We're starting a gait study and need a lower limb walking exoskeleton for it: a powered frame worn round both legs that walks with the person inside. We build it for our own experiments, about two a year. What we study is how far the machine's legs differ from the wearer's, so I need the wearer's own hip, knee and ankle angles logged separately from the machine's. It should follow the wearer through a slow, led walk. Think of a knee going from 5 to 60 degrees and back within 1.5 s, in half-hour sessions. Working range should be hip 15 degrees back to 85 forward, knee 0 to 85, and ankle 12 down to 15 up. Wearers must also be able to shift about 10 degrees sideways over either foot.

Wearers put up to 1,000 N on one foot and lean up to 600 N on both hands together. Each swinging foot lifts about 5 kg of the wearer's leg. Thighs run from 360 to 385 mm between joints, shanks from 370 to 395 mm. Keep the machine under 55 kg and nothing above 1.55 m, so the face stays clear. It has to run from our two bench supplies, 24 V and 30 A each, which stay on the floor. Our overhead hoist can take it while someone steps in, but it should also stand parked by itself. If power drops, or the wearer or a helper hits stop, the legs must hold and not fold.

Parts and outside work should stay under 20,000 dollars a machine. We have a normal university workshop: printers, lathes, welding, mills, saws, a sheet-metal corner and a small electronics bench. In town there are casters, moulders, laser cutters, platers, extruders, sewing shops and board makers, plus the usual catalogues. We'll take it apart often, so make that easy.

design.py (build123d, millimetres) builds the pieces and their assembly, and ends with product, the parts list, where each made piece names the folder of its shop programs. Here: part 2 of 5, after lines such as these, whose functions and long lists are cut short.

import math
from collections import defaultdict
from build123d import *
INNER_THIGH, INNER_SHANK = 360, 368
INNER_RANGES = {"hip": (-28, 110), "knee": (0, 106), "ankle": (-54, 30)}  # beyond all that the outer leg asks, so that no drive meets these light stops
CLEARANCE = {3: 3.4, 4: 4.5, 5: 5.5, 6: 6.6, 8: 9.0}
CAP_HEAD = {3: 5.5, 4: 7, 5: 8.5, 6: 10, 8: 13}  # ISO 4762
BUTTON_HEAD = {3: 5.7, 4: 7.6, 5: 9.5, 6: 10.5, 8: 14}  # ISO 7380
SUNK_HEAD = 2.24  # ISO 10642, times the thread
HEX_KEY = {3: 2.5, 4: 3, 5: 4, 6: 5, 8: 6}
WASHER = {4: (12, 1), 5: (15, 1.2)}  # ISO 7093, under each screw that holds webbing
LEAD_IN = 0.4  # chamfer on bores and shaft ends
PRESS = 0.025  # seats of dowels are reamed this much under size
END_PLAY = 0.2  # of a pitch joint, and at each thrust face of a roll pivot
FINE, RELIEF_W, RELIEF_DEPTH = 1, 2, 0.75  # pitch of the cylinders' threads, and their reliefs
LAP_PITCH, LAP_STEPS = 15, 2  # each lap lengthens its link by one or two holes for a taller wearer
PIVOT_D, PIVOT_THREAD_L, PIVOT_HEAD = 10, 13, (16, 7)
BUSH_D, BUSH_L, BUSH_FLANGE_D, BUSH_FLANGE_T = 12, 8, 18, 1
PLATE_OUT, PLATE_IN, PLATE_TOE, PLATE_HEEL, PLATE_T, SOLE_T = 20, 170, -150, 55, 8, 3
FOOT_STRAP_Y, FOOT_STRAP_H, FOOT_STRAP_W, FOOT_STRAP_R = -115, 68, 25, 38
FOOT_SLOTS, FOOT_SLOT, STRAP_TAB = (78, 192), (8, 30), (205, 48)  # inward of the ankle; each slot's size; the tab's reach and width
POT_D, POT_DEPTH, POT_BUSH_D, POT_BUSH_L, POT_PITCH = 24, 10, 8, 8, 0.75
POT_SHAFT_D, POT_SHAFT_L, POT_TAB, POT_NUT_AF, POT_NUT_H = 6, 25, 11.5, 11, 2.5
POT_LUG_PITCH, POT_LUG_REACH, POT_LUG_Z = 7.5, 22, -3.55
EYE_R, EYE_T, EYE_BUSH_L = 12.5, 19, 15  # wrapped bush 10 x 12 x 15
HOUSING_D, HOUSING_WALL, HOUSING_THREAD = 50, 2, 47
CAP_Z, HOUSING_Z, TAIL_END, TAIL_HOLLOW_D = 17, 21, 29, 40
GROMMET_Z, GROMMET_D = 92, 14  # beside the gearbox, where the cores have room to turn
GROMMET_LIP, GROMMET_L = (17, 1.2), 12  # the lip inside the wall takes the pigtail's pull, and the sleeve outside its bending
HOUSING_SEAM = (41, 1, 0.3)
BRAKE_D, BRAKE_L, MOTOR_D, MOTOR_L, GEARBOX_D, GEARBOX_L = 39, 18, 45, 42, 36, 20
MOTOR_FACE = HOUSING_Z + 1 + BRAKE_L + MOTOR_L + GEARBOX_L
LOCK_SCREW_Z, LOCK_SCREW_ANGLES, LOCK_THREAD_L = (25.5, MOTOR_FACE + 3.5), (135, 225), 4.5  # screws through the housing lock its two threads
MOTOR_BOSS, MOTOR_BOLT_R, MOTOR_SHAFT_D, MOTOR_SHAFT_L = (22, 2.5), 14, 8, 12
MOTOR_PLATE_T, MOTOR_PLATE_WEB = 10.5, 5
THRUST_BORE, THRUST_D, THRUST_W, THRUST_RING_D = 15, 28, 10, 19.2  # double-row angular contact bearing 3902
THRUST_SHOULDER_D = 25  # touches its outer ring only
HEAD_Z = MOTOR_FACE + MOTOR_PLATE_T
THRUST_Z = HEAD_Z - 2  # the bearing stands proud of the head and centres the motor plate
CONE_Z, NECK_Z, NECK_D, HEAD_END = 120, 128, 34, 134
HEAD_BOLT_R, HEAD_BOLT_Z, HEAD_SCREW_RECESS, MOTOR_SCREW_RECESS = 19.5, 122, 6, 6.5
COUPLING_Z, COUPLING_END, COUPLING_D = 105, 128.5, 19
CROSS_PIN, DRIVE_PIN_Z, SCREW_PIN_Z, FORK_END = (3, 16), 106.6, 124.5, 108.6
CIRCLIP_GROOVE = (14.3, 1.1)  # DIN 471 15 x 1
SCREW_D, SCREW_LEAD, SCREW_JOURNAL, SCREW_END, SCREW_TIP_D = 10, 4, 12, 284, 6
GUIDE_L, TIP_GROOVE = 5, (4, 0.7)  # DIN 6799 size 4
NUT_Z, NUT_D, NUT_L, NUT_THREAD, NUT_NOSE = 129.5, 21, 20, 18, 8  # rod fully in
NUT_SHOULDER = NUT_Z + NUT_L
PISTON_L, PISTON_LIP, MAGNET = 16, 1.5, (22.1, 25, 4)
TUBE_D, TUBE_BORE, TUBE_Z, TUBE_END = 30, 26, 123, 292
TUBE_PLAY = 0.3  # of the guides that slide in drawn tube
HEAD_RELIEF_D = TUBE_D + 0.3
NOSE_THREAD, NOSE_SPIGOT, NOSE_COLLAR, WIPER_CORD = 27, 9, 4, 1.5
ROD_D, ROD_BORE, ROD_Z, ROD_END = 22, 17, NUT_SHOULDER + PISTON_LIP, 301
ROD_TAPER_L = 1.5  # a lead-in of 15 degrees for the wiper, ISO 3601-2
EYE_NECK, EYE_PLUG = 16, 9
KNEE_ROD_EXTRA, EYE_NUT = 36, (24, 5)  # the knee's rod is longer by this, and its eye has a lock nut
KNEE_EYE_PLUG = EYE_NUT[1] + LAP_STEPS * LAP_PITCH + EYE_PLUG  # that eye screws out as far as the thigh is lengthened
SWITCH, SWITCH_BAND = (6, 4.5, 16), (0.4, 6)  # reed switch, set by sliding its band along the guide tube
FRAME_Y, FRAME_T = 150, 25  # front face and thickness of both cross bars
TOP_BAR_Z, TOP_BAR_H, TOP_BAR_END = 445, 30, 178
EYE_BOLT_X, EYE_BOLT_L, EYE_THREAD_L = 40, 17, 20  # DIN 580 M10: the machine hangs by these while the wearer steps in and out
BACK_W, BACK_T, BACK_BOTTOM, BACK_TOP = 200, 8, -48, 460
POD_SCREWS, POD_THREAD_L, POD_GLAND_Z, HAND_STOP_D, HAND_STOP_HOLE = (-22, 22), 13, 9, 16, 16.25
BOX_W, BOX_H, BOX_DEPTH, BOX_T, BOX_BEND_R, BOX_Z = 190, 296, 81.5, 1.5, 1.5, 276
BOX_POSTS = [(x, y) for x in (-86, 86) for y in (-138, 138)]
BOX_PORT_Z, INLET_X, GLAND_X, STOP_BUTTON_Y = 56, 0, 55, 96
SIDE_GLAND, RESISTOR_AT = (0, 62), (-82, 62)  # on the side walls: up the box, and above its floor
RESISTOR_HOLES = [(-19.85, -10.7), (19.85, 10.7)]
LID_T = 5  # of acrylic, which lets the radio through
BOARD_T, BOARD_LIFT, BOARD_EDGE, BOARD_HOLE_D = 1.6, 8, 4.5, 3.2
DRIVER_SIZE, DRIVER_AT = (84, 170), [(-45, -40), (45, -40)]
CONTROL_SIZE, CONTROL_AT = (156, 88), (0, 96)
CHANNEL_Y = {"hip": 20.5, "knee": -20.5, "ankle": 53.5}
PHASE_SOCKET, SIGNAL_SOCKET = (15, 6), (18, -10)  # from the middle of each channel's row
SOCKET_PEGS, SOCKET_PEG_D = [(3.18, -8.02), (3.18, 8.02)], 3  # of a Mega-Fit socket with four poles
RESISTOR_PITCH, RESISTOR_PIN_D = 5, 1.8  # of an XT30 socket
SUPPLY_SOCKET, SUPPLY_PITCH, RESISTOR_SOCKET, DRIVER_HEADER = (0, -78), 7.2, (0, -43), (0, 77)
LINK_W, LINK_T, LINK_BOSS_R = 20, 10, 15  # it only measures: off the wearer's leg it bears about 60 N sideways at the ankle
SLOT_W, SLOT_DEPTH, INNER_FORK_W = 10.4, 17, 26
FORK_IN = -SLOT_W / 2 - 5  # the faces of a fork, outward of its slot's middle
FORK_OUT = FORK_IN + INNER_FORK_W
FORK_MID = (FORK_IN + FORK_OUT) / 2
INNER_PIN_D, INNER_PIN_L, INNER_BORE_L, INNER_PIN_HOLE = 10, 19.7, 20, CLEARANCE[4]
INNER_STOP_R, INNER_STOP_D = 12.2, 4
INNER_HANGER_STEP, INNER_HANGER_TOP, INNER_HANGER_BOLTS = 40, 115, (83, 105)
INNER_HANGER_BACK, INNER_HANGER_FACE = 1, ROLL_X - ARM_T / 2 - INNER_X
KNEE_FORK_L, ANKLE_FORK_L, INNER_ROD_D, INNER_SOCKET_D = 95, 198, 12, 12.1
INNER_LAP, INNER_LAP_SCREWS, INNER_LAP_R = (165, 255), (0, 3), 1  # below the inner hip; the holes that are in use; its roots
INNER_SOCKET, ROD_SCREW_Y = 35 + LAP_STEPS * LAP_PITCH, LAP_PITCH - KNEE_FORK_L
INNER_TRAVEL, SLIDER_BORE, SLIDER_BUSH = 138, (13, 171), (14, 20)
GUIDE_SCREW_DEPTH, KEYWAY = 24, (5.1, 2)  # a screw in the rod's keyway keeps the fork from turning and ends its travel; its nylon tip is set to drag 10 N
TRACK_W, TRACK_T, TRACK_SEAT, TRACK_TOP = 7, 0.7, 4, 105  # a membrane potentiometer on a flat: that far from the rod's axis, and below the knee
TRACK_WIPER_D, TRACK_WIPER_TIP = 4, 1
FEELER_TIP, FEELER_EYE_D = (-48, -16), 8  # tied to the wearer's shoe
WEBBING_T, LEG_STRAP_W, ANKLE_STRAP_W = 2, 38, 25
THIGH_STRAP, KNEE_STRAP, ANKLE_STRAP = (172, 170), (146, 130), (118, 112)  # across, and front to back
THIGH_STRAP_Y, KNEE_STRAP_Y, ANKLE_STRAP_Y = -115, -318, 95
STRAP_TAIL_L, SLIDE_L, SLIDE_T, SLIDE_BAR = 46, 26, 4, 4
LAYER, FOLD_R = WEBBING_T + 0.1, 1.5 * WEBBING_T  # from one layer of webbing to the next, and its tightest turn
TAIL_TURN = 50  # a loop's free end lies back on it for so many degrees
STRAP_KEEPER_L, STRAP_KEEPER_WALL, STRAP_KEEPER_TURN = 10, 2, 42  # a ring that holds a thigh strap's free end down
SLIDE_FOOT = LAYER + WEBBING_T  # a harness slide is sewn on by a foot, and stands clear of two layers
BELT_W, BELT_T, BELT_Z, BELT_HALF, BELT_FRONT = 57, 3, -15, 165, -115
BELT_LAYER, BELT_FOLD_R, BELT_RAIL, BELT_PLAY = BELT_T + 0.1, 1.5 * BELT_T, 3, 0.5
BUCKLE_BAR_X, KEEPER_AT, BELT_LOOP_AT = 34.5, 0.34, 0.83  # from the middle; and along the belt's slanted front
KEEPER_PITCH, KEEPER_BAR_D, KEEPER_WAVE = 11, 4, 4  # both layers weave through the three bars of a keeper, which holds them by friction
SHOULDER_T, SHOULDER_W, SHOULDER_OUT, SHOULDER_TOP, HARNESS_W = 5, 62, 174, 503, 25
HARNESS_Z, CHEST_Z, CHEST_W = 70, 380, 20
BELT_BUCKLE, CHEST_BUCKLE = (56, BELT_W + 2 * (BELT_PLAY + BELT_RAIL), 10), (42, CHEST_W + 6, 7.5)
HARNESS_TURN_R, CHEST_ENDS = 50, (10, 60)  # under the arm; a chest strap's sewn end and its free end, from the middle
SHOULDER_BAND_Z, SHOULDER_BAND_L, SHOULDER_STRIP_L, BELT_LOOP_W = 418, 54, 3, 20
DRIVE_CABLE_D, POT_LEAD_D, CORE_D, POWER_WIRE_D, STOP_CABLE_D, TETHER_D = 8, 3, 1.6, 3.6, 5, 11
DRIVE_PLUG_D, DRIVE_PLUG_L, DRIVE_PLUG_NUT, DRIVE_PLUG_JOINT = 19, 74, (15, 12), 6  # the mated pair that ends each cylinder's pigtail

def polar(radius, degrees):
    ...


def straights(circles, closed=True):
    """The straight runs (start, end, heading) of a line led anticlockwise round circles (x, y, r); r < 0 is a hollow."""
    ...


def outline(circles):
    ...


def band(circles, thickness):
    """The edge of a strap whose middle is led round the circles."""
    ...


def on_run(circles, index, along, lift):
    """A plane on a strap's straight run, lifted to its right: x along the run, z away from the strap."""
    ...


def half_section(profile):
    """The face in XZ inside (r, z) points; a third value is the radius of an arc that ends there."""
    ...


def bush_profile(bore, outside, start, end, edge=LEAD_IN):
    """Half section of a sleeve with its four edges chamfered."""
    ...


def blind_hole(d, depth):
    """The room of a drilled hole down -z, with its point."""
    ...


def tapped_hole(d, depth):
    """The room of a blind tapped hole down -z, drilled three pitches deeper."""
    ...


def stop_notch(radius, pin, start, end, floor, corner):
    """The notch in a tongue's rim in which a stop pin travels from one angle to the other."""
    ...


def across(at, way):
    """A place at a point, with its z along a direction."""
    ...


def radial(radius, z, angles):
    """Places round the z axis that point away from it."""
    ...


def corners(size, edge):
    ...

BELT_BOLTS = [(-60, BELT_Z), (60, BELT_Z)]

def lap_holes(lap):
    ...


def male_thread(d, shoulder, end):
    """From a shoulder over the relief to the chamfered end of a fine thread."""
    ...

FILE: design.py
HOUSING_R, HOUSING_BORE = HOUSING_D / 2, HOUSING_D - 2 * HOUSING_WALL
TAIL_FLOOR = HOUSING_Z + 0.5
TAIL_PROFILE = [
    (0, -EYE_R), (EYE_R, 0, EYE_R), (EYE_R, CAP_Z), (HOUSING_R - 1.5, CAP_Z), (HOUSING_R, CAP_Z + 1.5), (HOUSING_R, HOUSING_Z),
    *male_thread(HOUSING_THREAD, HOUSING_Z, TAIL_END), (TAIL_HOLLOW_D / 2, TAIL_END), (TAIL_HOLLOW_D / 2, TAIL_FLOOR), (0, TAIL_FLOOR),
]
LOCK_THREAD_ANGLES = range(45, 360, 90)  # the housing can be locked at every quarter turn


def rod_eye_profile(plug):
    return [(0, -EYE_R), (EYE_R, 0, EYE_R), (EYE_R, EYE_NECK), *male_thread(NUT_THREAD, EYE_NECK, EYE_NECK + plug), (0, EYE_NECK + plug)]


def eye(profile, flats_end):
    """A turned ball end with two flats and a cross bore along x."""
    with BuildPart() as end:
        revolve(half_section(profile), Axis.Z)
        with Locations((-EYE_T, 0, flats_end), (EYE_T, 0, flats_end)):
            Box(EYE_T, 4 * EYE_R, flats_end + 2 * EYE_R, align=(Align.CENTER, Align.CENTER, Align.MAX), mode=Mode.SUBTRACT)
        with Locations(across((0, 0, 0), (1, 0, 0))):
            Hole(BUSH_D / 2)
    return end.part


def make_cylinder_tail():
    with BuildPart() as tail:
        add(eye(TAIL_PROFILE, CAP_Z))
        with Locations(*radial(HOUSING_THREAD / 2, LOCK_SCREW_Z[0], LOCK_THREAD_ANGLES)):
            Hole(3 / 2, LOCK_THREAD_L)
    return tail.part


def make_rod_eye():
    return eye(rod_eye_profile(EYE_PLUG), EYE_NECK)


def make_knee_eye():
    return eye(rod_eye_profile(KNEE_EYE_PLUG), EYE_NECK)


def threaded_tube(outside, bore, start, end, thread, lengths):
    """A tube with an inside thread of the given length at each end."""
    with BuildPart() as tube:
        with BuildSketch(Plane.XY.offset(start)):
            Circle(outside / 2)
            Circle(bore / 2, mode=Mode.SUBTRACT)
        extrude(amount=end - start)
        for z, way, length in ((start, -1, lengths[0]), (end, 1, lengths[1])):
            if length:
                with Locations(across((0, 0, z), (0, 0, way))):
                    Hole(thread / 2, length)
    return tube.part


HOUSING_THREADS = (TAIL_END - HOUSING_Z + 2, MOTOR_PLATE_T + 2)
ROD_THREADS = (NUT_NOSE - PISTON_LIP + 2, EYE_PLUG + 2)
KNEE_ROD_THREADS = (ROD_THREADS[0], KNEE_EYE_PLUG - EYE_NUT[1] + 1)
TUBE_THREADS = (HEAD_END - TUBE_Z + 1, NOSE_SPIGOT + 2)  # outside at the head, inside at the nose


def make_motor_housing():
    with BuildPart() as housing:
        add(threaded_tube(HOUSING_D, HOUSING_BORE, HOUSING_Z, HEAD_Z, HOUSING_THREAD, HOUSING_THREADS))
        with Locations(across((HOUSING_R, 0, GROMMET_Z), (1, 0, 0))):
            Hole(GROMMET_D / 2, 2 * HOUSING_WALL)
        for z in LOCK_SCREW_Z:
            with Locations(*radial(HOUSING_R, z, LOCK_SCREW_ANGLES)):
                Hole(CLEARANCE[3] / 2, 2 * HOUSING_WALL)
        with BuildSketch(Plane.XY.offset(HOUSING_SEAM[0])):
            Circle(HOUSING_R)
            Circle(HOUSING_R - HOUSING_SEAM[2], mode=Mode.SUBTRACT)
        extrude(amount=HOUSING_SEAM[1], mode=Mode.SUBTRACT)
    return housing.part


def make_guide_tube():
    return threaded_tube(TUBE_D, TUBE_BORE, TUBE_Z, TUBE_END, NOSE_THREAD, (0, TUBE_THREADS[1]))


def rod_taper(end):
    return [(ROD_D / 2, end - ROD_TAPER_L), (ROD_D / 2 - LEAD_IN, end)]


def rod_tube(end, threads):
    """The wiper goes on over its tapered outer end."""
    with BuildPart() as rod:
        add(threaded_tube(ROD_D, ROD_BORE, ROD_Z, end, NUT_THREAD, threads))
        revolve(half_section([*rod_taper(end), (ROD_D / 2, end)]), Axis.Z, mode=Mode.SUBTRACT)
    return rod.part


def make_rod():
    return rod_tube(ROD_END, ROD_THREADS)


def make_knee_rod():
    return rod_tube(ROD_END + KNEE_ROD_EXTRA, KNEE_ROD_THREADS)


MOTOR_BOLTS = [polar(MOTOR_BOLT_R, 45 + 90 * k) for k in range(4)]
HEAD_BOLTS = [polar(HEAD_BOLT_R, 90 * k) for k in range(4)]
PLATE_R, MOTOR_SEAT, CIRCLIP_ROOM = HOUSING_THREAD / 2, MOTOR_FACE + MOTOR_PLATE_WEB, 12
MOTOR_PLATE_PROFILE = [
    (MOTOR_BOSS[0] / 2 + 0.05, MOTOR_FACE), (PLATE_R - RELIEF_DEPTH, MOTOR_FACE), (PLATE_R, MOTOR_FACE + RELIEF_DEPTH), (PLATE_R, HEAD_Z - RELIEF_DEPTH), (PLATE_R - RELIEF_DEPTH, HEAD_Z),
    (THRUST_D / 2, HEAD_Z), (THRUST_D / 2, THRUST_Z), (CIRCLIP_ROOM, THRUST_Z), (CIRCLIP_ROOM, MOTOR_SEAT), (MOTOR_BOSS[0] / 2 + 0.05, MOTOR_SEAT),
]


def make_motor_plate():
    """Carries the gear motor, traps the thrust bearing, and takes the housing on its thread"""
    with BuildPart() as plate:
        revolve(half_section(MOTOR_PLATE_PROFILE), Axis.Z)
        with Locations(*[at + Vector(0, 0, HEAD_Z) for at in MOTOR_BOLTS]):
            CounterBoreHole(CLEARANCE[3] / 2, MOTOR_SCREW_RECESS / 2, HEAD_Z - MOTOR_SEAT)
        with Locations(*[at + Vector(0, 0, HEAD_Z) for at in HEAD_BOLTS]):
            Hole(3 / 2)
        with Locations(*radial(PLATE_R, LOCK_SCREW_Z[1], LOCK_THREAD_ANGLES)):
            add(tapped_hole(3, LOCK_THREAD_L), mode=Mode.SUBTRACT)
    return plate.part


THRUST_END = THRUST_Z + THRUST_W
HEAD_PROFILE = [
    (THRUST_D / 2 + LEAD_IN, HEAD_Z), (HOUSING_R, HEAD_Z), (HOUSING_R, CONE_Z), (NECK_D / 2, NECK_Z), (NECK_D / 2, HEAD_END - LEAD_IN), (NECK_D / 2 - LEAD_IN, HEAD_END),
    (TUBE_D / 2, HEAD_END), (TUBE_D / 2, TUBE_Z + RELIEF_W), (HEAD_RELIEF_D / 2, TUBE_Z + RELIEF_W), (HEAD_RELIEF_D / 2, TUBE_Z), (THRUST_SHOULDER_D / 2, TUBE_Z),
    (THRUST_SHOULDER_D / 2, THRUST_END), (THRUST_D / 2, THRUST_END), (THRUST_D / 2, HEAD_Z + LEAD_IN),
]


def make_cylinder_head():
    with BuildPart() as head:
        revolve(half_section(HEAD_PROFILE), Axis.Z)
        with Locations(*[at + Vector(0, 0, HEAD_END) for at in HEAD_BOLTS]):
            CounterBoreHole(CLEARANCE[3] / 2, HEAD_SCREW_RECESS / 2, HEAD_END - HEAD_BOLT_Z)
    return head.part


JOURNAL_R, CIRCLIP_Z = THRUST_BORE / 2 - 0.01, THRUST_Z - CIRCLIP_GROOVE[1]
COUPLING_PROFILE = [
    (MOTOR_SHAFT_D / 2, COUPLING_Z), (JOURNAL_R - LEAD_IN, COUPLING_Z), (JOURNAL_R, COUPLING_Z + LEAD_IN), (JOURNAL_R, CIRCLIP_Z), (CIRCLIP_GROOVE[0] / 2, CIRCLIP_Z),
    (CIRCLIP_GROOVE[0] / 2, THRUST_Z), (JOURNAL_R, THRUST_Z), (JOURNAL_R, THRUST_END), (COUPLING_D / 2, THRUST_END), (COUPLING_D / 2, COUPLING_END), (MOTOR_SHAFT_D / 2, COUPLING_END),
]
FORK_SLOT = CROSS_PIN[0] + 0.1


def make_coupling():
    """Pinned to the ball screw and held in the thrust bearing; the motor's cross pin drives its fork"""
    with BuildPart() as coupling:
        revolve(half_section(COUPLING_PROFILE), Axis.Z)
        with Locations((0, 0, COUPLING_Z)):
            Box(COUPLING_D, FORK_SLOT, 2 * (FORK_END - COUPLING_Z), mode=Mode.SUBTRACT)
        with Locations(across((0, 0, SCREW_PIN_Z), (1, 0, 0))):
            Hole((CROSS_PIN[0] - PRESS) / 2)
    return coupling.part


PISTON_D, PISTON_Z, MAGNET_Z = TUBE_BORE - TUBE_PLAY, ROD_Z - PISTON_L, ROD_Z + MAGNET[2] / 2
PISTON_BORE, PISTON_HOLE = NUT_D + 0.1, NUT_THREAD + 0.1
PISTON_PROFILE = [
    (PISTON_BORE / 2, PISTON_Z), (PISTON_D / 2 - LEAD_IN, PISTON_Z), (PISTON_D / 2, PISTON_Z + LEAD_IN), (PISTON_D / 2, ROD_Z - LEAD_IN), (PISTON_D / 2 - LEAD_IN, ROD_Z),
    (PISTON_HOLE / 2, ROD_Z), (PISTON_HOLE / 2, NUT_SHOULDER), (PISTON_BORE / 2, NUT_SHOULDER),
]


def make_piston():
    """A sleeve over the ball nut, whose lip the rod clamps. It guides the rod's foot in the tube, and the ring magnet sits on it"""
    with BuildPart() as piston:
        revolve(half_section(PISTON_PROFILE), Axis.Z)
    return piston.part


TIP_GUIDE_PROFILE = bush_profile(SCREW_TIP_D + 0.05, ROD_BORE - TUBE_PLAY, SCREW_END, SCREW_END + GUIDE_L)


def make_tip_guide():
    """Centres the screw's tip in the rod, and keeps the nut from running off"""
    with BuildPart() as guide:
        revolve(half_section(TIP_GUIDE_PROFILE), Axis.Z)
    return guide.part


NOSE_END, NOSE_R, WIPER_Z, WIPER_R = TUBE_END + NOSE_COLLAR, ROD_D / 2 + 0.05, TUBE_END + 1.5, ROD_D / 2 + 0.82 * WIPER_CORD
NOSE_PROFILE = [
    (NOSE_R, NOSE_END), (NOSE_R, WIPER_Z + 1), (WIPER_R, WIPER_Z + 1), (WIPER_R, WIPER_Z - 1), (NOSE_R, WIPER_Z - 1), (NOSE_R, TUBE_END - NOSE_SPIGOT),
    *reversed(male_thread(NOSE_THREAD, TUBE_END, TUBE_END - NOSE_SPIGOT)), (TUBE_D / 2, TUBE_END), (TUBE_D / 2, NOSE_END),
]


def make_nose_bush():
    with BuildPart() as nose:
        revolve(half_section(NOSE_PROFILE), Axis.Z)
    return nose.part


# ================================================================ inner skeleton: z points outward
def inner_fork(body, way):
    """Cuts a joint's fork into the end of a body that runs on in direction way: slot, pin bore, sensor thread and stop pin."""
    with BuildPart() as fork:
        add(body)
        Box(2 * INNER_FORK_W, 2 * SLOT_DEPTH, SLOT_W, mode=Mode.SUBTRACT)
        with Locations(across((0, 0, FORK_IN), (0, 0, -1))):
            CounterBoreHole(POT_BUSH_D / 2, INNER_PIN_D / 2, INNER_BORE_L)
        with Locations((0, way * INNER_STOP_R)):
            Hole((INNER_STOP_D - PRESS) / 2)
    return fork.part


def fork_outline(end):
    half = INNER_FORK_W / 2 * math.copysign(1, end)
    return outline([(0, 0, INNER_FORK_W / 2), (half, end, 0), (-half, end, 0)])


def make_inner_hanger():
    with BuildPart() as hanger:
        extrude(Pos(0, 0, FORK_IN) * fork_outline(INNER_HANGER_TOP), INNER_HANGER_FACE - FORK_IN, dir=(0, 0, 1))
        with Locations((0, INNER_HANGER_STEP, FORK_OUT)):
            Box(2 * INNER_FORK_W, 80, 20, align=(Align.CENTER, Align.MAX, Align.MIN), mode=Mode.SUBTRACT)
        with Locations((0, INNER_HANGER_STEP, INNER_HANGER_BACK)):
            Box(2 * INNER_FORK_W, 80, 20, align=(Align.CENTER, Align.MIN, Align.MAX), mode=Mode.SUBTRACT)  # room for the belt
        with Locations(*[(0, y) for y in INNER_HANGER_BOLTS]):
            Hole(6 / 2)
    return inner_fork(hanger.part, 1)


GUIDE_SCREW_Y = ANKLE_FORK_L - GUIDE_SCREW_DEPTH


def make_inner_knee_fork():
    """A set screw holds the rod in its socket, by one of its dimples."""
    with BuildPart() as fork:
        extrude(Pos(0, 0, FORK_IN) * fork_outline(-KNEE_FORK_L), INNER_FORK_W, dir=(0, 0, 1))
        with Locations(across((0, -KNEE_FORK_L, FORK_MID), (0, -1, 0))):
            add(blind_hole(INNER_SOCKET_D, INNER_SOCKET), mode=Mode.SUBTRACT)
        with Locations((0, ROD_SCREW_Y, FORK_OUT)):
            Hole(5 / 2, INNER_FORK_W / 2)
    return inner_fork(fork.part, -1)


def make_inner_ankle_fork():
    """Slides on the rod, on a bush in the mouth of its bore."""
    with BuildPart() as fork:
        extrude(Pos(0, 0, FORK_IN) * fork_outline(ANKLE_FORK_L), INNER_FORK_W, dir=(0, 0, 1))
        with Locations(across((0, ANKLE_FORK_L, FORK_MID), (0, 1, 0))):
            add(blind_hole(*SLIDER_BORE), mode=Mode.SUBTRACT)
            add(blind_hole(SLIDER_BUSH[0], SLIDER_BUSH[1] + 0.5), mode=Mode.SUBTRACT)
        for y, d in ((GUIDE_SCREW_Y, 5), (ANKLE_STRAP_Y, 4)):
            with Locations((0, y, FORK_OUT)):
                Hole(d / 2, INNER_FORK_W / 2)
        with Locations(across((0, GUIDE_SCREW_Y, FORK_IN), (0, 0, -1))):
            Hole(TRACK_WIPER_D / 2, INNER_FORK_W / 2)
    return inner_fork(fork.part, 1)


INNER_ROD_TOP = KNEE_FORK_L - INNER_SOCKET + 5  # below the knee
INNER_ROD_L = INNER_SHANK - ANKLE_FORK_L + SLIDER_BORE[1] - 3 - INNER_ROD_TOP
KEYWAY_Z = INNER_SHANK - GUIDE_SCREW_Y - INNER_ROD_TOP + INNER_TRAVEL / 2
ROD_DIMPLES = [(INNER_ROD_D / 2, 0, -ROD_SCREW_Y - INNER_ROD_TOP - k * LAP_PITCH) for k in range(LAP_STEPS + 1)]
TRACK_Z = TRACK_TOP - INNER_ROD_TOP


def keyway():
    with BuildSketch(Plane((INNER_ROD_D / 2, 0, KEYWAY_Z), x_dir=(0, 0, 1), z_dir=(1, 0, 0))) as slot:
        SlotCenterToCenter(INNER_TRAVEL, KEYWAY[0])
    return slot.sketch


def make_inner_rod():
    """Along z from its upper end."""
    with BuildPart() as rod:
        Cylinder(INNER_ROD_D / 2, INNER_ROD_L, align=(Align.CENTER, Align.CENTER, Align.MIN))
        chamfer(rod.edges().filter_by(GeomType.CIRCLE), LEAD_IN)
        extrude(keyway(), -KEYWAY[1], mode=Mode.SUBTRACT)
        with Locations(*[across(at, (1, 0, 0)) for at in ROD_DIMPLES]):
            Hole(KEYWAY[0] / 2, KEYWAY[1])
        with Locations((-TRACK_SEAT, 0, TRACK_Z)):
            Box(INNER_ROD_D, INNER_ROD_D, INNER_ROD_L, align=(Align.MAX, Align.CENTER, Align.MIN), mode=Mode.SUBTRACT)  # the track's flat
    return rod.part


def inner_notch(pin_angle, joint):
    low, high = INNER_RANGES[joint]
    return stop_notch(INNER_STOP_R, INNER_STOP_D, pin_angle + low, pin_angle + high, 9.6, 1.5)


INNER_LAP_THREADS = [lap_holes(INNER_LAP)[k] for k in INNER_LAP_SCREWS]


def inner_thigh_bar(way, joint, joint_y, strap_y, lap_d, lap_ys):
    """The upper (way 1) or the lower bar. They lap edge to edge, the upper one behind, so that the link stays as thin as one plate."""
    root, end = INNER_LAP[::way]
    with BuildPart() as link:
        with BuildSketch() as shape:
            with Locations((0, (joint_y - end) / 2)):
                Rectangle(LINK_W, abs(joint_y + end))
            with Locations((0, joint_y)):
                Circle(LINK_BOSS_R)
                add(inner_notch(90 * way, joint), mode=Mode.SUBTRACT)
            with Locations((-way * LINK_W / 2, way * (INNER_LAP_R + END_PLAY - INNER_THIGH / 2) - root)):
                RectangleRounded(LINK_W, INNER_THIGH, INNER_LAP_R, mode=Mode.SUBTRACT)
        extrude(shape.sketch, LINK_T / 2, both=True)
        with Locations((0, joint_y)):
            Hole(INNER_PIN_D / 2)
        with Locations((0, strap_y)):
            Hole(4 / 2)
        with Locations(across((way * LINK_BOSS_R, joint_y, 0), (way, 0, 0))):
            Hole(4 / 2, LINK_BOSS_R)
        with Locations(*[across((0, y, 0), (1, 0, 0)) for y in lap_ys]):
            Hole(lap_d / 2)
    return link.part


def make_inner_thigh():
    return inner_thigh_bar(1, "hip", 0, THIGH_STRAP_Y, CLEARANCE[4], lap_holes(INNER_LAP))


def make_lower_inner_thigh():
    return inner_thigh_bar(-1, "knee", -INNER_THIGH, KNEE_STRAP_Y, 4, INNER_LAP_THREADS)


def make_foot_feeler():
    with BuildPart() as feeler:
        with BuildSketch() as shape:
            add(outline([(0, 0, LINK_BOSS_R), (*FEELER_TIP, 9)]))
            add(inner_notch(90, "ankle"), mode=Mode.SUBTRACT)
            with Locations(FEELER_TIP):
                Circle(FEELER_EYE_D / 2, mode=Mode.SUBTRACT)  # the shoelace goes through here
        extrude(shape.sketch, LINK_T / 2, both=True)
        Hole(INNER_PIN_D / 2)
        with Locations(across((LINK_BOSS_R, 0, 0), (1, 0, 0))):
            Hole(4 / 2, LINK_BOSS_R)
    return feeler.part


INNER_PIN_PROFILE = bush_profile(POT_SHAFT_D + 0.05, INNER_PIN_D - 0.04, FORK_IN, FORK_IN + INNER_PIN_L, 0.3)


def make_inner_pin():
    """Turns in the fork. One set screw through its side locks tongue, pin and sensor shaft together"""
    with BuildPart() as pin:
        revolve(half_section(INNER_PIN_PROFILE), Axis.Z)
        with Locations(across((INNER_PIN_D / 2, 0, 0), (1, 0, 0))):
            Hole(INNER_PIN_HOLE / 2, INNER_PIN_D / 2)
    return pin.part


# ================================================================ straps and harness: each is led round circles in XY
def strap(path, thickness, width, holes=()):
    """holes: (straight run, fraction along it, distance off the middle, diameter)."""
    with BuildPart() as webbing:
        extrude(band(path, thickness), width / 2, both=True)
        for run, along, aside, d in holes:
            with Locations(on_run(path, run, along, 0).location * Pos(0, aside)):
                Cylinder(d / 2, thickness + 2, mode=Mode.SUBTRACT)
    return webbing.part


def slide_place(rounds):
    """Where a loop's ladder slide lies: over two layers of webbing, midway from its last corner to its first."""
    return on_run([rounds[-1], rounds[0]], 0, 0.5, LAYER + WEBBING_T / 2)


def circle_on(plane, along, out, radius=0):
    """A circle of a strap's way, placed from a slide or from a straight run."""
    centre = plane.from_local_coords((along, 0, out))
    return centre.X, centre.Y, radius


def lacing(slide):
    """Webbing that comes in under a ladder slide goes round its middle bar and back under its front bar, which locks it."""
    hand, bar, wrap = round(slide.z_dir.cross(slide.x_dir).Z), SLIDE_BAR / 2, 2 * LAYER
    turns = [(bar, LAYER, -wrap), (-bar, LAYER + wrap - FOLD_R, -FOLD_R), (-bar - 2 * FOLD_R, FOLD_R, FOLD_R)]
    return [circle_on(slide, along, out - WEBBING_T / 2, hand * radius) for along, out, radius in turns]


def tail_place(rounds, degrees, lift):
    """A plane on a loop's last corner, so many degrees back from its slide."""
    outward, (x, y, r) = slide_place(rounds).z_dir, rounds[-1]
    angle = math.degrees(math.atan2(outward.Y, outward.X)) - degrees
    return Plane(Vector(x, y) + polar(r + lift, angle), x_dir=polar(1, angle + 90), z_dir=polar(1, angle))


def laced(rounds):
    """A loop round these corners. One end is sewn to the slide, and the other is laced through it."""
    slide, (x, y, r) = slide_place(rounds), rounds[-1]
    tip = circle_on(tail_place(rounds, TAIL_TURN, LAYER), -SLIDE_BAR, 0)
    return [circle_on(slide, SLIDE_L / 2 - SLIDE_BAR, -WEBBING_T / 2), *rounds, *lacing(slide), (x, y, -r - LAYER), tip]


def leg_rounds(size):
    """Round the limb and over its link, which touches it at the origin; +x is outward, and it closes at the front."""
    width, depth = size
    r, x = min(width - SLIDE_L - 18, depth - 2 * LINK_W) / 2, WEBBING_T / 2
    outer, inner, y = x - r, x - width + r, depth / 2 - r
    return [(outer, -y, r), (outer, y, r), (inner, y, r), (inner, -y, r)]


def leg_loop(size):
    return laced(leg_rounds(size))


LOOP_HOLE = [(1, 0.5, 0, CLEARANCE[4])]


def make_thigh_strap():
    return strap(leg_loop(THIGH_STRAP), WEBBING_T, LEG_STRAP_W, LOOP_HOLE)


def make_knee_strap():
    return strap(leg_loop(KNEE_STRAP), WEBBING_T, LEG_STRAP_W, LOOP_HOLE)

def make_ankle_strap():
    return strap(leg_loop(ANKLE_STRAP), WEBBING_T, ANKLE_STRAP_W, LOOP_HOLE)


TAIL_X = 1.5 * WEBBING_T
STRAP_TAIL_PATH = [(TAIL_X, 8, 0), (TAIL_X + 16, 19, -16), (STRAP_TAIL_L, 40, 0)]


def make_strap_tail():
    """The free end of the right knee strap."""
    return strap(STRAP_TAIL_PATH, WEBBING_T, LEG_STRAP_W)


def foot_rounds():
    """Down through the inner slot, under the plate, up through the outer slot and over the shoe; -x is inward."""
    r = FOOT_STRAP_R
    outer, inner, under = -FOOT_SLOTS[0] - FOOT_SLOT[0] / 2, -FOOT_SLOTS[1] + FOOT_SLOT[0] / 2, FOLD_R - PLATE_T - WEBBING_T / 2
    return [(inner - FOLD_R + r, FOOT_STRAP_H - r, r), (inner, under, FOLD_R), (outer, under, FOLD_R), (outer + FOLD_R - r, FOOT_STRAP_H - r, r)]


def make_foot_strap():
    return strap(laced(foot_rounds()), WEBBING_T, FOOT_STRAP_W)


def both_sides(half):
    return half + [(-x, y, r) for x, y, r in reversed(half)]


def belt_rounds():
    """From one bar of the buckle round the waist to the other."""
    front, side, back = BELT_FRONT + BELT_T / 2, BELT_HALF - BELT_T / 2, FRAME_Y - BACK_T - BELT_T / 2
    return both_sides([(BUCKLE_BAR_X, front + BELT_FOLD_R, BELT_FOLD_R), (48, front + 40, 40), (side - 68, -22, 68), (side - 85, back - 85, 85)])


def belt_path():
    """Each end weaves through its keeper, goes round a bar of the buckle, and comes back through the keeper on the inside, with 120 to spare."""
    bar, corner, (x, y, r), back = belt_rounds()[:4]
    keeper, tight, wide = on_run(belt_rounds(), 1, KEEPER_AT, 0), BELT_FOLD_R, BELT_FOLD_R + BELT_LAYER

    def weave(way, at_ends, in_middle):
        ends = [circle_on(keeper, k * way * KEEPER_PITCH, tight, at_ends) for k in (-1, 1)]
        return ends[0], circle_on(keeper, 0, KEEPER_WAVE - wide, in_middle), ends[1]

    tip = circle_on(on_run(belt_rounds(), 2, 0.1, -BELT_LAYER), 0, 0)
    return both_sides([tip, (x, y, BELT_LAYER - r), *weave(-1, wide, -tight), bar, corner, *weave(1, -tight, wide), (x, y, r), back])


def belt_holes():
    runs = straights(belt_path(), closed=False)
    back, front = len(runs) // 2, belt_path().index(belt_rounds()[0])
    start, end, _ = runs[back]
    bolts = [(back, (start.X - x) / (start.X - end.X), 0, CLEARANCE[5]) for x, _ in BELT_BOLTS]
    eyelets = [(run, 0.5, aside, 5) for run in (front, 2 * back - front) for aside in (-17, 17)]
    return bolts + eyelets


def make_belt():
    return strap(belt_path(), BELT_T, BELT_W, belt_holes())


BELT_LOOP_R = BELT_LAYER + WEBBING_T / 2  # round both layers
BELT_LOOP_PATH = [(0.5, -BELT_LOOP_R, 0), (BELT_W / 2, 0, BELT_LOOP_R), (-BELT_W / 2, 0, BELT_LOOP_R), (-0.5, -BELT_LOOP_R, 0)]


def make_belt_loop():
    return strap(BELT_LOOP_PATH, WEBBING_T, BELT_LOOP_W)


SHOULDER_Y = FRAME_Y - SHOULDER_T / 2
SHOULDER_PATH = [
    (SHOULDER_Y, TOP_BAR_Z - TOP_BAR_H / 2, 0), (SHOULDER_Y - 38, SHOULDER_TOP - SHOULDER_T / 2 - 38, 38), (10, SHOULDER_TOP - SHOULDER_T / 2 - 80, 80), (-88, 305, 0),
]
SHOULDER_HOLES = [(0, TOP_BAR_H / 2 / (SHOULDER_PATH[1][1] - SHOULDER_PATH[0][1]), 0, CLEARANCE[5])]


def make_left_shoulder_strap():
    """Padded; down the chest its inner edge tapers to the width of the harness webbing."""
    start, end, _ = straights(SHOULDER_PATH, closed=False)[-1]
    with BuildPart() as pad:
        add(strap(SHOULDER_PATH, SHOULDER_T, SHOULDER_W, SHOULDER_HOLES))
        with BuildSketch(on_run(SHOULDER_PATH, 2, 0, 0)):
            length, inner = (end - start).length, -SHOULDER_W / 2
            Polygon((0, inner), (length, inner), (length, SHOULDER_W / 2 - HARNESS_W), align=None)
        extrude(amount=SHOULDER_T, both=True, mode=Mode.SUBTRACT)
    return pad.part


def make_right_shoulder_strap():
    return mirror(make_left_shoulder_strap(), Plane.XY)


def shoulder_strip_path():
    """Sewn along the pad, from the top of the shoulder to the chest."""
    lift, (x, y, r) = (SHOULDER_T + WEBBING_T) / 2, SHOULDER_PATH[2]
    start, end = on_run(SHOULDER_PATH, 1, 1, lift).from_local_coords((-SHOULDER_STRIP_L, 0)), on_run(SHOULDER_PATH, 2, 0.02, lift).origin
    return [(start.X, start.Y, 0), (x, y, r + lift), (end.X, end.Y, 0)]


def make_shoulder_strip():
    return strap(shoulder_strip_path(), WEBBING_T, HARNESS_W)


def make_shoulder_band():
    with BuildPart() as webbing:
        Box(SHOULDER_BAND_L, CHEST_W, WEBBING_T, align=(Align.CENTER, Align.CENTER, Align.MIN))
    return webbing.part


def pad_slide(run, way, along):
    """A harness slide near the end of a straight run of the pad; its strap comes in along the pad (way 1) or against it."""
    end = on_run(SHOULDER_PATH, run, 1, SHOULDER_T / 2 + SLIDE_FOOT)
    return Plane(end.origin + end.x_dir * along, x_dir=end.x_dir * way, z_dir=end.z_dir)


LIFTER_SLIDE, HARNESS_SLIDE = pad_slide(1, 1, -SHOULDER_STRIP_L - 1 - SLIDE_L / 2), pad_slide(2, -1, 0)
CHEST_SLIDE = Plane((SHOULDER_OUT - HARNESS_W / 2, -SLIDE_FOOT), x_dir=(1, 0, 0), z_dir=(0, -1, 0))


def lifter_path():
    """Sewn to the pad above the top bar, and laced in the slide on the shoulder: it draws the frame up to the wearer's back."""
    lift, (x, y, r) = (SHOULDER_T + WEBBING_T) / 2, SHOULDER_PATH[1]
    tip = circle_on(on_run(SHOULDER_PATH, 1, 0, lift + LAYER), 0, 0)
    return [(x + r + lift, y - WEBBING_T, 0), (x, y, r + lift), *lacing(LIFTER_SLIDE), tip]


def make_lifter_strap():
    return strap(lifter_path(), WEBBING_T, HARNESS_W)


def harness_path():
    """From the cross bar under the arm to the slide at the end of a shoulder strap; its free end lies back on it."""
    y, r = FRAME_Y - WEBBING_T / 2, HARNESS_TURN_R
    turn = circle_on(HARNESS_SLIDE, -SLIDE_L / 2, WEBBING_T / 2 - SLIDE_FOOT - r, -r)
    way_up = [(y, HARNESS_Z - 15, 0), (y - 25, HARNESS_Z + 15, 25), turn]
    return [*way_up, *lacing(HARNESS_SLIDE), (*turn[:2], r + LAYER), circle_on(on_run(way_up, 1, 0.65, -LAYER), 0, 0)]


HARNESS_HOLES = [(0, 0.5, 0, CLEARANCE[5])]


def make_harness_strap():
    return strap(harness_path(), WEBBING_T, HARNESS_W, HARNESS_HOLES)


CHEST_PATH = [(CHEST_ENDS[0], -WEBBING_T / 2, 0), *lacing(CHEST_SLIDE), (CHEST_ENDS[1], -WEBBING_T / 2 - LAYER, 0)]


def make_chest_strap():
    """Sewn to its half of the buckle, and laced in the slide on a shoulder strap, whose face lies on y = 0."""
    return strap(CHEST_PATH, WEBBING_T, CHEST_W)


# ================================================================ control box
def board_holes(size):
    """One in each corner, and on a long board one in the middle of each long side."""
    holes = corners(size, BOARD_EDGE)
    return holes + [(x, 0) for x, y in holes if y > 75]


BOARD_POSTS = [(x + dx, y + dy) for (x, y), size in [*((at, DRIVER_SIZE) for at in DRIVER_AT), (CONTROL_AT, CONTROL_SIZE)] for dx, dy in board_holes(size)]
BOX_CORNER = BOX_T + BOX_BEND_R + 0.5  # each wall ends this far short of the box's corner
VENT = (50, 3.6)
STANDOFF_D, INLET_D, PLUG_R, GLAND_D, SMALL_GLAND_D, STOP_BUTTON_D = 4.2, 21, 15, 32, 12, 22
BOX_PORTS = [(INLET_X, INLET_D + 0.2), (-GLAND_X, GLAND_D + 0.2), (GLAND_X, GLAND_D + 0.2)]
RESISTOR_SEATS = [Plane((side * (BOX_W / 2 - BOX_T), *RESISTOR_AT), x_dir=(0, 1, 0), z_dir=(-side, 0, 0)).location for side in (-1, 1)]
SIDE_HOLES = [((place * Pos(*at)).position, CLEARANCE[3]) for place in RESISTOR_SEATS for at in RESISTOR_HOLES]
SIDE_HOLES += [(Vector(BOX_T - BOX_W / 2, *SIDE_GLAND), SMALL_GLAND_D + 0.2)]


def make_control_box():
    with BuildPart() as box:
        for plane, span, length in ((Plane.XZ, BOX_W, BOX_H), (Plane.YZ, BOX_H, BOX_W)):
            x, r = (span - BOX_T) / 2, BOX_BEND_R + BOX_T / 2
            section = band([(-x, BOX_DEPTH, 0), (r - x, BOX_T / 2 + r, r), (x - r, BOX_T / 2 + r, r), (x, BOX_DEPTH, 0)], BOX_T)
            extrude(plane * section, length / 2 - BOX_CORNER, both=True)
        with Locations(*BOX_POSTS):
            Hole(CLEARANCE[4] / 2)
        with Locations(*BOARD_POSTS):
            Hole(STANDOFF_D / 2)
        for x, d in BOX_PORTS:
            with Locations(across((x, -BOX_H / 2, BOX_PORT_Z), (0, -1, 0))):
                Hole(d / 2, BOX_T)
        for at, d in SIDE_HOLES:
            with Locations(across(at, (-at.X, 0, 0))):
                Hole(d / 2, BOX_T)
    return box.part


def make_box_lid():
    with BuildPart() as lid:
        with BuildSketch():
            RectangleRounded(BOX_W, BOX_H, 3)
            with Locations(*BOX_POSTS):
                Circle(CLEARANCE[4] / 2, mode=Mode.SUBTRACT)
            with Locations((0, STOP_BUTTON_Y)):
                Circle((STOP_BUTTON_D + 0.3) / 2, mode=Mode.SUBTRACT)
            with Locations(*DRIVER_AT), GridLocations(0, 10, 1, 15):
                SlotOverall(*VENT, mode=Mode.SUBTRACT)  # vents over the drivers
        extrude(amount=LID_T)
    return lid.part


def board(size):
    with BuildPart() as pcb:
        with BuildSketch():
            Rectangle(*size)
            with Locations(*board_holes(size)):
                Circle(BOARD_HOLE_D / 2, mode=Mode.SUBTRACT)
        extrude(amount=BOARD_T)
    return pcb.part


def make_driver_board():
    with BuildPart() as pcb:
        add(board(DRIVER_SIZE))
        with Locations(*[(PHASE_SOCKET[0], PHASE_SOCKET[1] + y) for y in CHANNEL_Y.values()]), Locations(*SOCKET_PEGS):
            Hole(SOCKET_PEG_D / 2)
        with Locations(RESISTOR_SOCKET), GridLocations(RESISTOR_PITCH, 0, 2, 1):
            Hole(RESISTOR_PIN_D / 2)
    return pcb.part


def make_control_board():
    return board(CONTROL_SIZE)


# ================================================================ bought parts
def turned(profile):
    with BuildPart() as part:
        revolve(half_section(profile), Axis.Z)
    return part.part


def ring(bore, outside, start, end):
    return turned([(bore / 2, start), (outside / 2, start), (outside / 2, end), (bore / 2, end)])


def hexagon(flats, bore, start, end):
    with BuildPart() as part:
        with BuildSketch(Plane.XY.offset(start)):
            RegularPolygon(flats / 2, 6, major_radius=False)
            Circle(bore / 2, mode=Mode.SUBTRACT)
        extrude(amount=end - start)
    return part.part


def socket_screw(profile, key, depth):
    with BuildPart() as screw:
        revolve(half_section(profile), Axis.Z)
        with BuildSketch(Plane.XY.offset(profile[-1][1])):
            RegularPolygon(key / 2, 6, major_radius=False)
        extrude(amount=-depth, mode=Mode.SUBTRACT)
    return screw.part


def screw_tip(d, z):
    edge = min(0.12 * d, 0.6)
    return [(0, z), (d / 2 - edge, z), (d / 2, z + edge)]


def make_cap_screw(d, length):
    r = CAP_HEAD[d] / 2
    return socket_screw([*screw_tip(d, -length), (d / 2, 0), (r, 0), (r, 0.9 * d), (r - 0.1 * d, d), (0, d)], HEX_KEY[d], 0.55 * d)


def make_button_screw(d, length):
    r, h = BUTTON_HEAD[d] / 2, 0.55 * d
    return socket_screw([*screw_tip(d, -length), (d / 2, 0), (r, 0), (r, 0.15 * h), (0.42 * r, h, 1.1 * r), (0, h)], 0.62 * d, 0.6 * h)


def make_sunk_screw(d, length):
    r = SUNK_HEAD * d / 2
    return socket_screw([*screw_tip(d, -length), (d / 2, d / 2 - r), (r, 0), (0, 0)], 0.62 * d, 0.44 * d)


def make_set_screw(d, length):
    return socket_screw([*screw_tip(d, -length), (d / 2, 0), (0, 0)], d / 2, 0.45 * d)


def make_shoulder_screw(length):
    r, (head, h) = PIVOT_D / 2 - 0.01, PIVOT_HEAD
    neck = [(4, -2.8), (3.1, -2.8), (3.1, 0), (r - 0.3, 0), (r, 0.3)]
    return socket_screw([*screw_tip(8, -PIVOT_THREAD_L), *neck, (r, length), (head / 2, length), (head / 2, length + h - 0.6), (head / 2 - 0.6, length + h), (0, length + h)], 5, 4.2)


def make_lock_nut(d, flats, body, height):
    return hexagon(flats, d, 0, body) + ring(d, 0.94 * flats, body, height)


def make_washer(d):
    return ring(d + 0.3, WASHER[d][0], 0, WASHER[d][1])


def make_dowel(d, length):
    edge = 0.1 * d
    return turned([(0, 0), (d / 2 - edge, 0), (d / 2, edge), (d / 2, length - edge), (d / 2 - edge, length), (0, length)])


def make_pull_dowel(d, length):
    """Its outer end, at the top, is tapped M4 for a puller."""
    return make_dowel(d, length) - ring(0, 4, length - 6, length)


def make_e_clip(groove, outside, thickness):
    with BuildPart() as clip:
        with BuildSketch():
            Circle(outside / 2)
            Circle(groove / 2, mode=Mode.SUBTRACT)
            Rectangle(outside, 0.82 * groove, align=(Align.MIN, Align.CENTER), mode=Mode.SUBTRACT)
        extrude(amount=thickness)
    return clip.part


def make_circlip():
    r = CIRCLIP_GROOVE[0] / 2
    with BuildPart() as clip:
        with BuildSketch():
            with Locations((0, 0.4)):
                Circle(r + 1.8)
            with Locations((-3.3, -r - 0.9), (3.3, -r - 0.9)):
                Circle(2)
                Circle(0.85, mode=Mode.SUBTRACT)
            Circle(r, mode=Mode.SUBTRACT)
            Rectangle(3.3, 2 * r, align=(Align.CENTER, Align.MAX), mode=Mode.SUBTRACT)
        extrude(amount=1)
    return clip.part


def make_thrust_bearing_outer():
    return ring(THRUST_RING_D + 0.1, THRUST_D, 0, THRUST_W)


def make_flanged_bush(bore, outside, length, flange, flange_t):
    """The flange seats on z = 0, and the body goes down into its bore."""
    return turned([(bore / 2, -length), (outside / 2, -length), (outside / 2, 0), (flange / 2, 0), (flange / 2, flange_t), (bore / 2, flange_t)])


def make_eye_bolt():
    with BuildPart() as bolt:
        revolve(half_section([*screw_tip(10, -EYE_BOLT_L), (5, 0), (12.5, 0), (12.5, 4), (9, 8), (0, 8)]), Axis.Z)
        with Locations(across((0, 0, 23), (0, 1, 0))):
            Torus(17.5, 5)
    return bolt.part


def make_pot_body():
    with BuildPart() as body:
        revolve(half_section([
            (0, -POT_DEPTH), (POT_D / 2 - 0.8, -POT_DEPTH), (POT_D / 2, 0.8 - POT_DEPTH), (POT_D / 2, 0), (POT_BUSH_D / 2, 0), (POT_BUSH_D / 2, POT_BUSH_L),
            (POT_SHAFT_D / 2 + 0.06, POT_BUSH_L), (POT_SHAFT_D / 2 + 0.06, -1.5), (0, -1.5),
        ]), Axis.Z)
        with Locations((0, -POT_D / 2, -2.6)):
            Box(3 * POT_LUG_PITCH - 1, 10, 1.4)  # the track's board
        with Locations((0, 5 - POT_LUG_REACH, POT_LUG_Z)), GridLocations(POT_LUG_PITCH, 0, 3, 1):
            Box(2.2, 10, 0.5)  # solder lugs
        with Locations((POT_TAB, 0, 0.5)):
            Box(0.9, 2.4, 2)  # locating tab
    return body.part


def make_pot_shaft():
    r = POT_SHAFT_D / 2
    return turned([(0, -1.4), (r, -1.4), (r, POT_SHAFT_L - 0.5), (r - 0.5, POT_SHAFT_L), (0, POT_SHAFT_L)])


def make_gearbox():
    with BuildPart() as box:
        revolve(half_section([
            (0, -GEARBOX_L), (GEARBOX_D / 2, -GEARBOX_L), (GEARBOX_D / 2, 0), (MOTOR_BOSS[0] / 2, 0), (MOTOR_BOSS[0] / 2, MOTOR_BOSS[1]),
            (MOTOR_SHAFT_D / 2 + 0.1, MOTOR_BOSS[1]), (MOTOR_SHAFT_D / 2 + 0.1, -7), (0, -7),
        ]), Axis.Z)
        with Locations(*MOTOR_BOLTS):
            Hole(3 / 2, 7)
    return box.part


def make_motor():
    """All leads leave at its front, beside the gearbox; those of the brake run through it."""
    end, r = -GEARBOX_L - MOTOR_L, MOTOR_D / 2
    return turned([(0, end), (r - 1, end), (r, end + 1), (r, -GEARBOX_L), (0, -GEARBOX_L)])


def make_gap_filler():
    """Leads the motor's heat into the housing."""
    return ring(MOTOR_D, HOUSING_BORE, 1 - GEARBOX_L - MOTOR_L, -GEARBOX_L)


def make_brake():
    """The spring-applied brake on the motor's rear shaft."""
    start, r = -GEARBOX_L - MOTOR_L, BRAKE_D / 2
    return turned([(0, start - BRAKE_L), (r - 1, start - BRAKE_L), (r, start - BRAKE_L + 1), (r, start), (0, start)])


def make_motor_shaft():
    with BuildPart() as shaft:
        with Locations((0, 0, (MOTOR_SHAFT_L - 7) / 2)):
            Cylinder(MOTOR_SHAFT_D / 2 - 0.02, MOTOR_SHAFT_L + 7)
        chamfer(shaft.edges().group_by(Axis.Z)[-1], LEAD_IN)
        with Locations(across((0, 0, DRIVE_PIN_Z - MOTOR_FACE), (1, 0, 0))):
            Hole(CROSS_PIN[0] / 2)
    return shaft.part


TIP_CLIP_Z = SCREW_END + GUIDE_L + 0.1


def make_ball_screw():
    foot, journal, tip, groove = COUPLING_END - SCREW_JOURNAL, MOTOR_SHAFT_D / 2 - 0.01, SCREW_TIP_D / 2, TIP_CLIP_Z + TIP_GROOVE[1] + 0.05
    with BuildPart() as screw:
        revolve(half_section([
            (0, foot), (journal, foot), (journal, COUPLING_END), (SCREW_D / 2, COUPLING_END), (SCREW_D / 2, SCREW_END), (tip, SCREW_END), (tip, TIP_CLIP_Z),
            (TIP_GROOVE[0] / 2, TIP_CLIP_Z), (TIP_GROOVE[0] / 2, groove), (tip, groove), (tip, groove + 1.2), (0, groove + 1.2),
        ]), Axis.Z)
        with Locations(across((0, 0, SCREW_PIN_Z), (1, 0, 0))):
            Hole(CROSS_PIN[0] / 2)
    return screw.part


def make_ball_nut():
    bore, body, nose, end = SCREW_D / 2 + 0.2, NUT_D / 2, NUT_THREAD / 2, NUT_SHOULDER + NUT_NOSE
    return turned([(bore, NUT_Z), (body, NUT_Z), (body, NUT_SHOULDER), (nose, NUT_SHOULDER), (nose, end), (bore, end)])


def make_wiper():
    with BuildPart() as wiper:
        Torus((ROD_D + WIPER_CORD) / 2, WIPER_CORD / 2)
    return wiper.part


def make_grommet():
    """Moulded on the pigtail's sheath, which ends in it; the cores fan out in its bell mouth. The housing's axis is x."""
    bore, lip, tip = DRIVE_CABLE_D / 2, GROMMET_LIP[0] / 2, HOUSING_R + GROMMET_L
    with BuildPart() as grommet:
        revolve(half_section([
            (bore + 1.5, GEARBOX_D / 2), (lip, GEARBOX_D / 2), (lip, HOUSING_R + 1.5), (bore + 2.5, HOUSING_R + 2.5), (bore + 1, tip), (bore, tip),
            (bore, HOUSING_R + 4), (bore + 1.5, HOUSING_R),
        ]), Axis.Z)
        wall = Rot(0, 90, 0) * ring(HOUSING_BORE, HOUSING_D, -GROMMET_D, GROMMET_D) - ring(0, GROMMET_D, 0, tip)
        add(wall, mode=Mode.SUBTRACT)
        Cylinder(HOUSING_BORE / 2 - GROMMET_LIP[1], 2 * GROMMET_D, rotation=(0, 90, 0), mode=Mode.SUBTRACT)
    return grommet.part


def plug_half(way):
    """Half of a mated pair along z, with the nut that clamps its cable."""
    r, nut, bore, end = DRIVE_PLUG_D / 2, DRIVE_PLUG_NUT[0] / 2, DRIVE_CABLE_D / 2, way * DRIVE_PLUG_L / 2
    shoulder, joint = end - way * DRIVE_PLUG_NUT[1], DRIVE_PLUG_JOINT
    return turned([(0, joint), (r - 1, joint), (r, joint + way), (r, shoulder - way), (nut, shoulder), (nut, end - way), (nut - 1, end), (bore, end), (bore, shoulder), (0, shoulder)])


def make_slide_track():
    with BuildPart() as track:
        with Locations((-TRACK_SEAT, 0, TRACK_Z)):
            Box(TRACK_T, TRACK_W, INNER_ROD_L - TRACK_Z - LEAD_IN, align=(Align.MAX, Align.CENTER, Align.MIN))
    return track.part


TRACK_WIPER_L = INNER_FORK_W / 2 - TRACK_SEAT - TRACK_T - TRACK_WIPER_TIP


def make_track_wiper():
    """A screw whose sprung plastic tip presses on the track."""
    r, tip = TRACK_WIPER_D / 2, -TRACK_WIPER_L - TRACK_WIPER_TIP
    return socket_screw([(0, tip), (r / 4, tip), (r / 2, -TRACK_WIPER_L), *screw_tip(TRACK_WIPER_D, -TRACK_WIPER_L)[1:], (r, 0), (0, 0)], r, r)


def make_limit_switch():
    """Its saddle lies on the guide tube, at +x, and its band goes round the tube."""
    with BuildPart() as switch:
        with Locations((TUBE_D / 2 + SWITCH[1] / 2 - 0.5, 0)):
            Box(SWITCH[1], SWITCH[0], SWITCH[2])
        Cylinder(TUBE_D / 2 + SWITCH_BAND[0], SWITCH_BAND[1])
        Cylinder(TUBE_D / 2, SWITCH[2], mode=Mode.SUBTRACT)
    return switch.part


def make_cable_tie(width, depth, bundle, aside=0):
    """Drawn round a bar (width along x, depth along y) and the cables that lie on its +x face, aside of its middle."""
    x, y = width / 2, depth / 2
    with BuildPart() as tie:
        for grow, mode in ((1.2, Mode.ADD), (0.02, Mode.SUBTRACT)):
            extrude(outline([(-x, -y, grow), (x, -y, grow), (x + bundle / 2, aside, bundle / 2 + grow), (x, y, grow), (-x, y, grow)]), 1.8, both=True, mode=mode)
        with Locations((x + bundle + 3, 0)):
            Box(4.6, 6.4, 6.2)  # the ratchet head
    return tie.part


def make_slide(strap_width, foot=0):
    """A ladder buckle; its back lies on z = 0, and the strap runs along x."""
    with BuildPart() as slide:
        with BuildSketch():
            RectangleRounded(SLIDE_L, strap_width + 8, 3)
            with GridLocations((SLIDE_L - SLIDE_BAR) / 2, 0, 2, 1):
                Rectangle((SLIDE_L - 3 * SLIDE_BAR) / 2, strap_width + 1, mode=Mode.SUBTRACT)
        extrude(amount=SLIDE_T)
        if foot:
            with Locations(((SLIDE_L - SLIDE_BAR) / 2, 0, -foot / 2)):
                Box(SLIDE_BAR, strap_width, foot)
    return slide.part


def make_strap_keeper():
    """Round two layers of webbing that run along x."""
    window = (LEG_STRAP_W + 1, 2 * LAYER + 0.4)
    with BuildPart() as keeper:
        with BuildSketch(Plane.YZ):
            RectangleRounded(*(size + 2 * STRAP_KEEPER_WALL for size in window), STRAP_KEEPER_WALL)
            Rectangle(*window, mode=Mode.SUBTRACT)
        extrude(amount=STRAP_KEEPER_L / 2, both=True)
    return keeper.part


def belt_bars(bars, d, rail):
    """Round bars at (x, z), across the belt, between two side rails."""
    with BuildPart() as frame:
        with BuildSketch(Plane.XZ), Locations(*bars):
            Circle(d / 2)
        extrude(amount=BELT_W / 2 + BELT_PLAY, both=True)
        for side in (-1, 1):
            extrude(Plane.XZ.offset(side * (BELT_W / 2 + BELT_PLAY + BELT_RAIL / 2)) * outline(rail), BELT_RAIL / 2, both=True)
    return frame.part


def make_belt_keeper():
    """Its outer bars lie on the belt's face, and its middle bar behind both layers; z = 0 is the middle of the outer layer."""
    clear = (BELT_T + KEEPER_BAR_D) / 2
    bars = [(-KEEPER_PITCH, clear), (0, KEEPER_WAVE - BELT_LAYER - clear), (KEEPER_PITCH, clear)]
    return belt_bars(bars, KEEPER_BAR_D, [(x, z, KEEPER_BAR_D / 2 + 0.5) for x, z in bars])


def with_belt_bar(half, way):
    """A half of the belt's buckle, with the bar that the belt goes round."""
    length, _, height = BELT_BUCKLE
    bar = (way * BUCKLE_BAR_X, height / 2)
    return half + belt_bars([bar], 2 * BELT_FOLD_R - BELT_T - 0.04, [(*at, BELT_FOLD_R) for at in (bar, (way * (length / 2 - BELT_FOLD_R), height / 2))])


def make_buckle_socket(length, width, height):
    """A side-release buckle: its back lies on z = 0, and its halves meet at x = length / 6."""
    mouth = length / 6
    with BuildPart() as socket:
        with BuildSketch():
            with Locations((mouth - length / 3, 0)):
                RectangleRounded(2 * length / 3, width, 3)
            with Locations((-0.08 * length, -0.6 * width), (-0.08 * length, 0.6 * width)):
                Circle(0.1 * width + 0.1 * length, mode=Mode.SUBTRACT)  # bays where fingers reach the prongs
            with Locations((4 - length / 2, 0)):
                Rectangle(3, width - 6, mode=Mode.SUBTRACT)
        extrude(amount=height)
        with Locations((mouth, 0, height / 2)):
            Box(0.9 * length, width - 4, height - 3, mode=Mode.SUBTRACT)
    return socket.part


def make_buckle_plug(length, width, height):
    mouth = length / 6
    with BuildPart() as plug:
        with BuildSketch():
            with Locations((mouth + length / 6, 0)):
                RectangleRounded(length / 3, width, 3)
            with Locations((length / 2 - 4, 0)):
                Rectangle(3, width - 6, mode=Mode.SUBTRACT)
        extrude(amount=height)
        with Locations((mouth + 1, 0, height / 2)), GridLocations(0, width / 2 - 4, 1, 3):
            Box(0.42 * length, 3, height - 3.2, align=(Align.MAX, Align.CENTER, Align.CENTER))  # two prongs and their guide
    return plug.part


def make_stop_button_body():
    r = STOP_BUTTON_D / 2
    return turned([(0, -13), (r, -13), (r, 0), (14.75, 0), (14.75, 11), (9.2, 11), (9.2, 5), (0, 5)])


def make_stop_button_head():
    return turned([(0, 10.2), (9, 10.2), (9, 20), (20, 20), (20, 29.5), (10.5, 39, 9.5), (0, 39)])


def make_stop_button_contacts():
    with BuildPart() as contacts:
        with Locations((0, 0, -16)):
            Box(29.5, 29.5, 6)
        with Locations((0, 0, -33)), GridLocations(10, 0, 2, 1):
            Box(9.7, 38, 28)
    return contacts.part


def make_hand_stop_body():
    r = HAND_STOP_D / 2
    return turned([(0, -9.5), (r, -9.5), (r, 0), (10, 0), (10, 5), (6.7, 5), (6.7, 0), (0, 0)])


def make_hand_stop_head():
    return turned([(0, 4.2), (6.55, 4.2), (6.55, 13), (15, 13), (15, 20), (8, 27, 7), (0, 27)])


def make_hand_stop_contacts():
    with BuildPart() as contacts:
        with BuildSketch(Plane.XY.offset(-9.5)):
            RectangleRounded(20, 20, 2)
        extrude(amount=-6)
        with Locations((0, 0, -21.75)), GridLocations(8.8, 0, 2, 1):
            Box(8.5, 17.8, 12.5)
        with Locations((0, 0, -31)), GridLocations(8.8, 13.4, 2, 2):
            Box(2.8, 0.5, 6)  # solder tabs
    return contacts.part
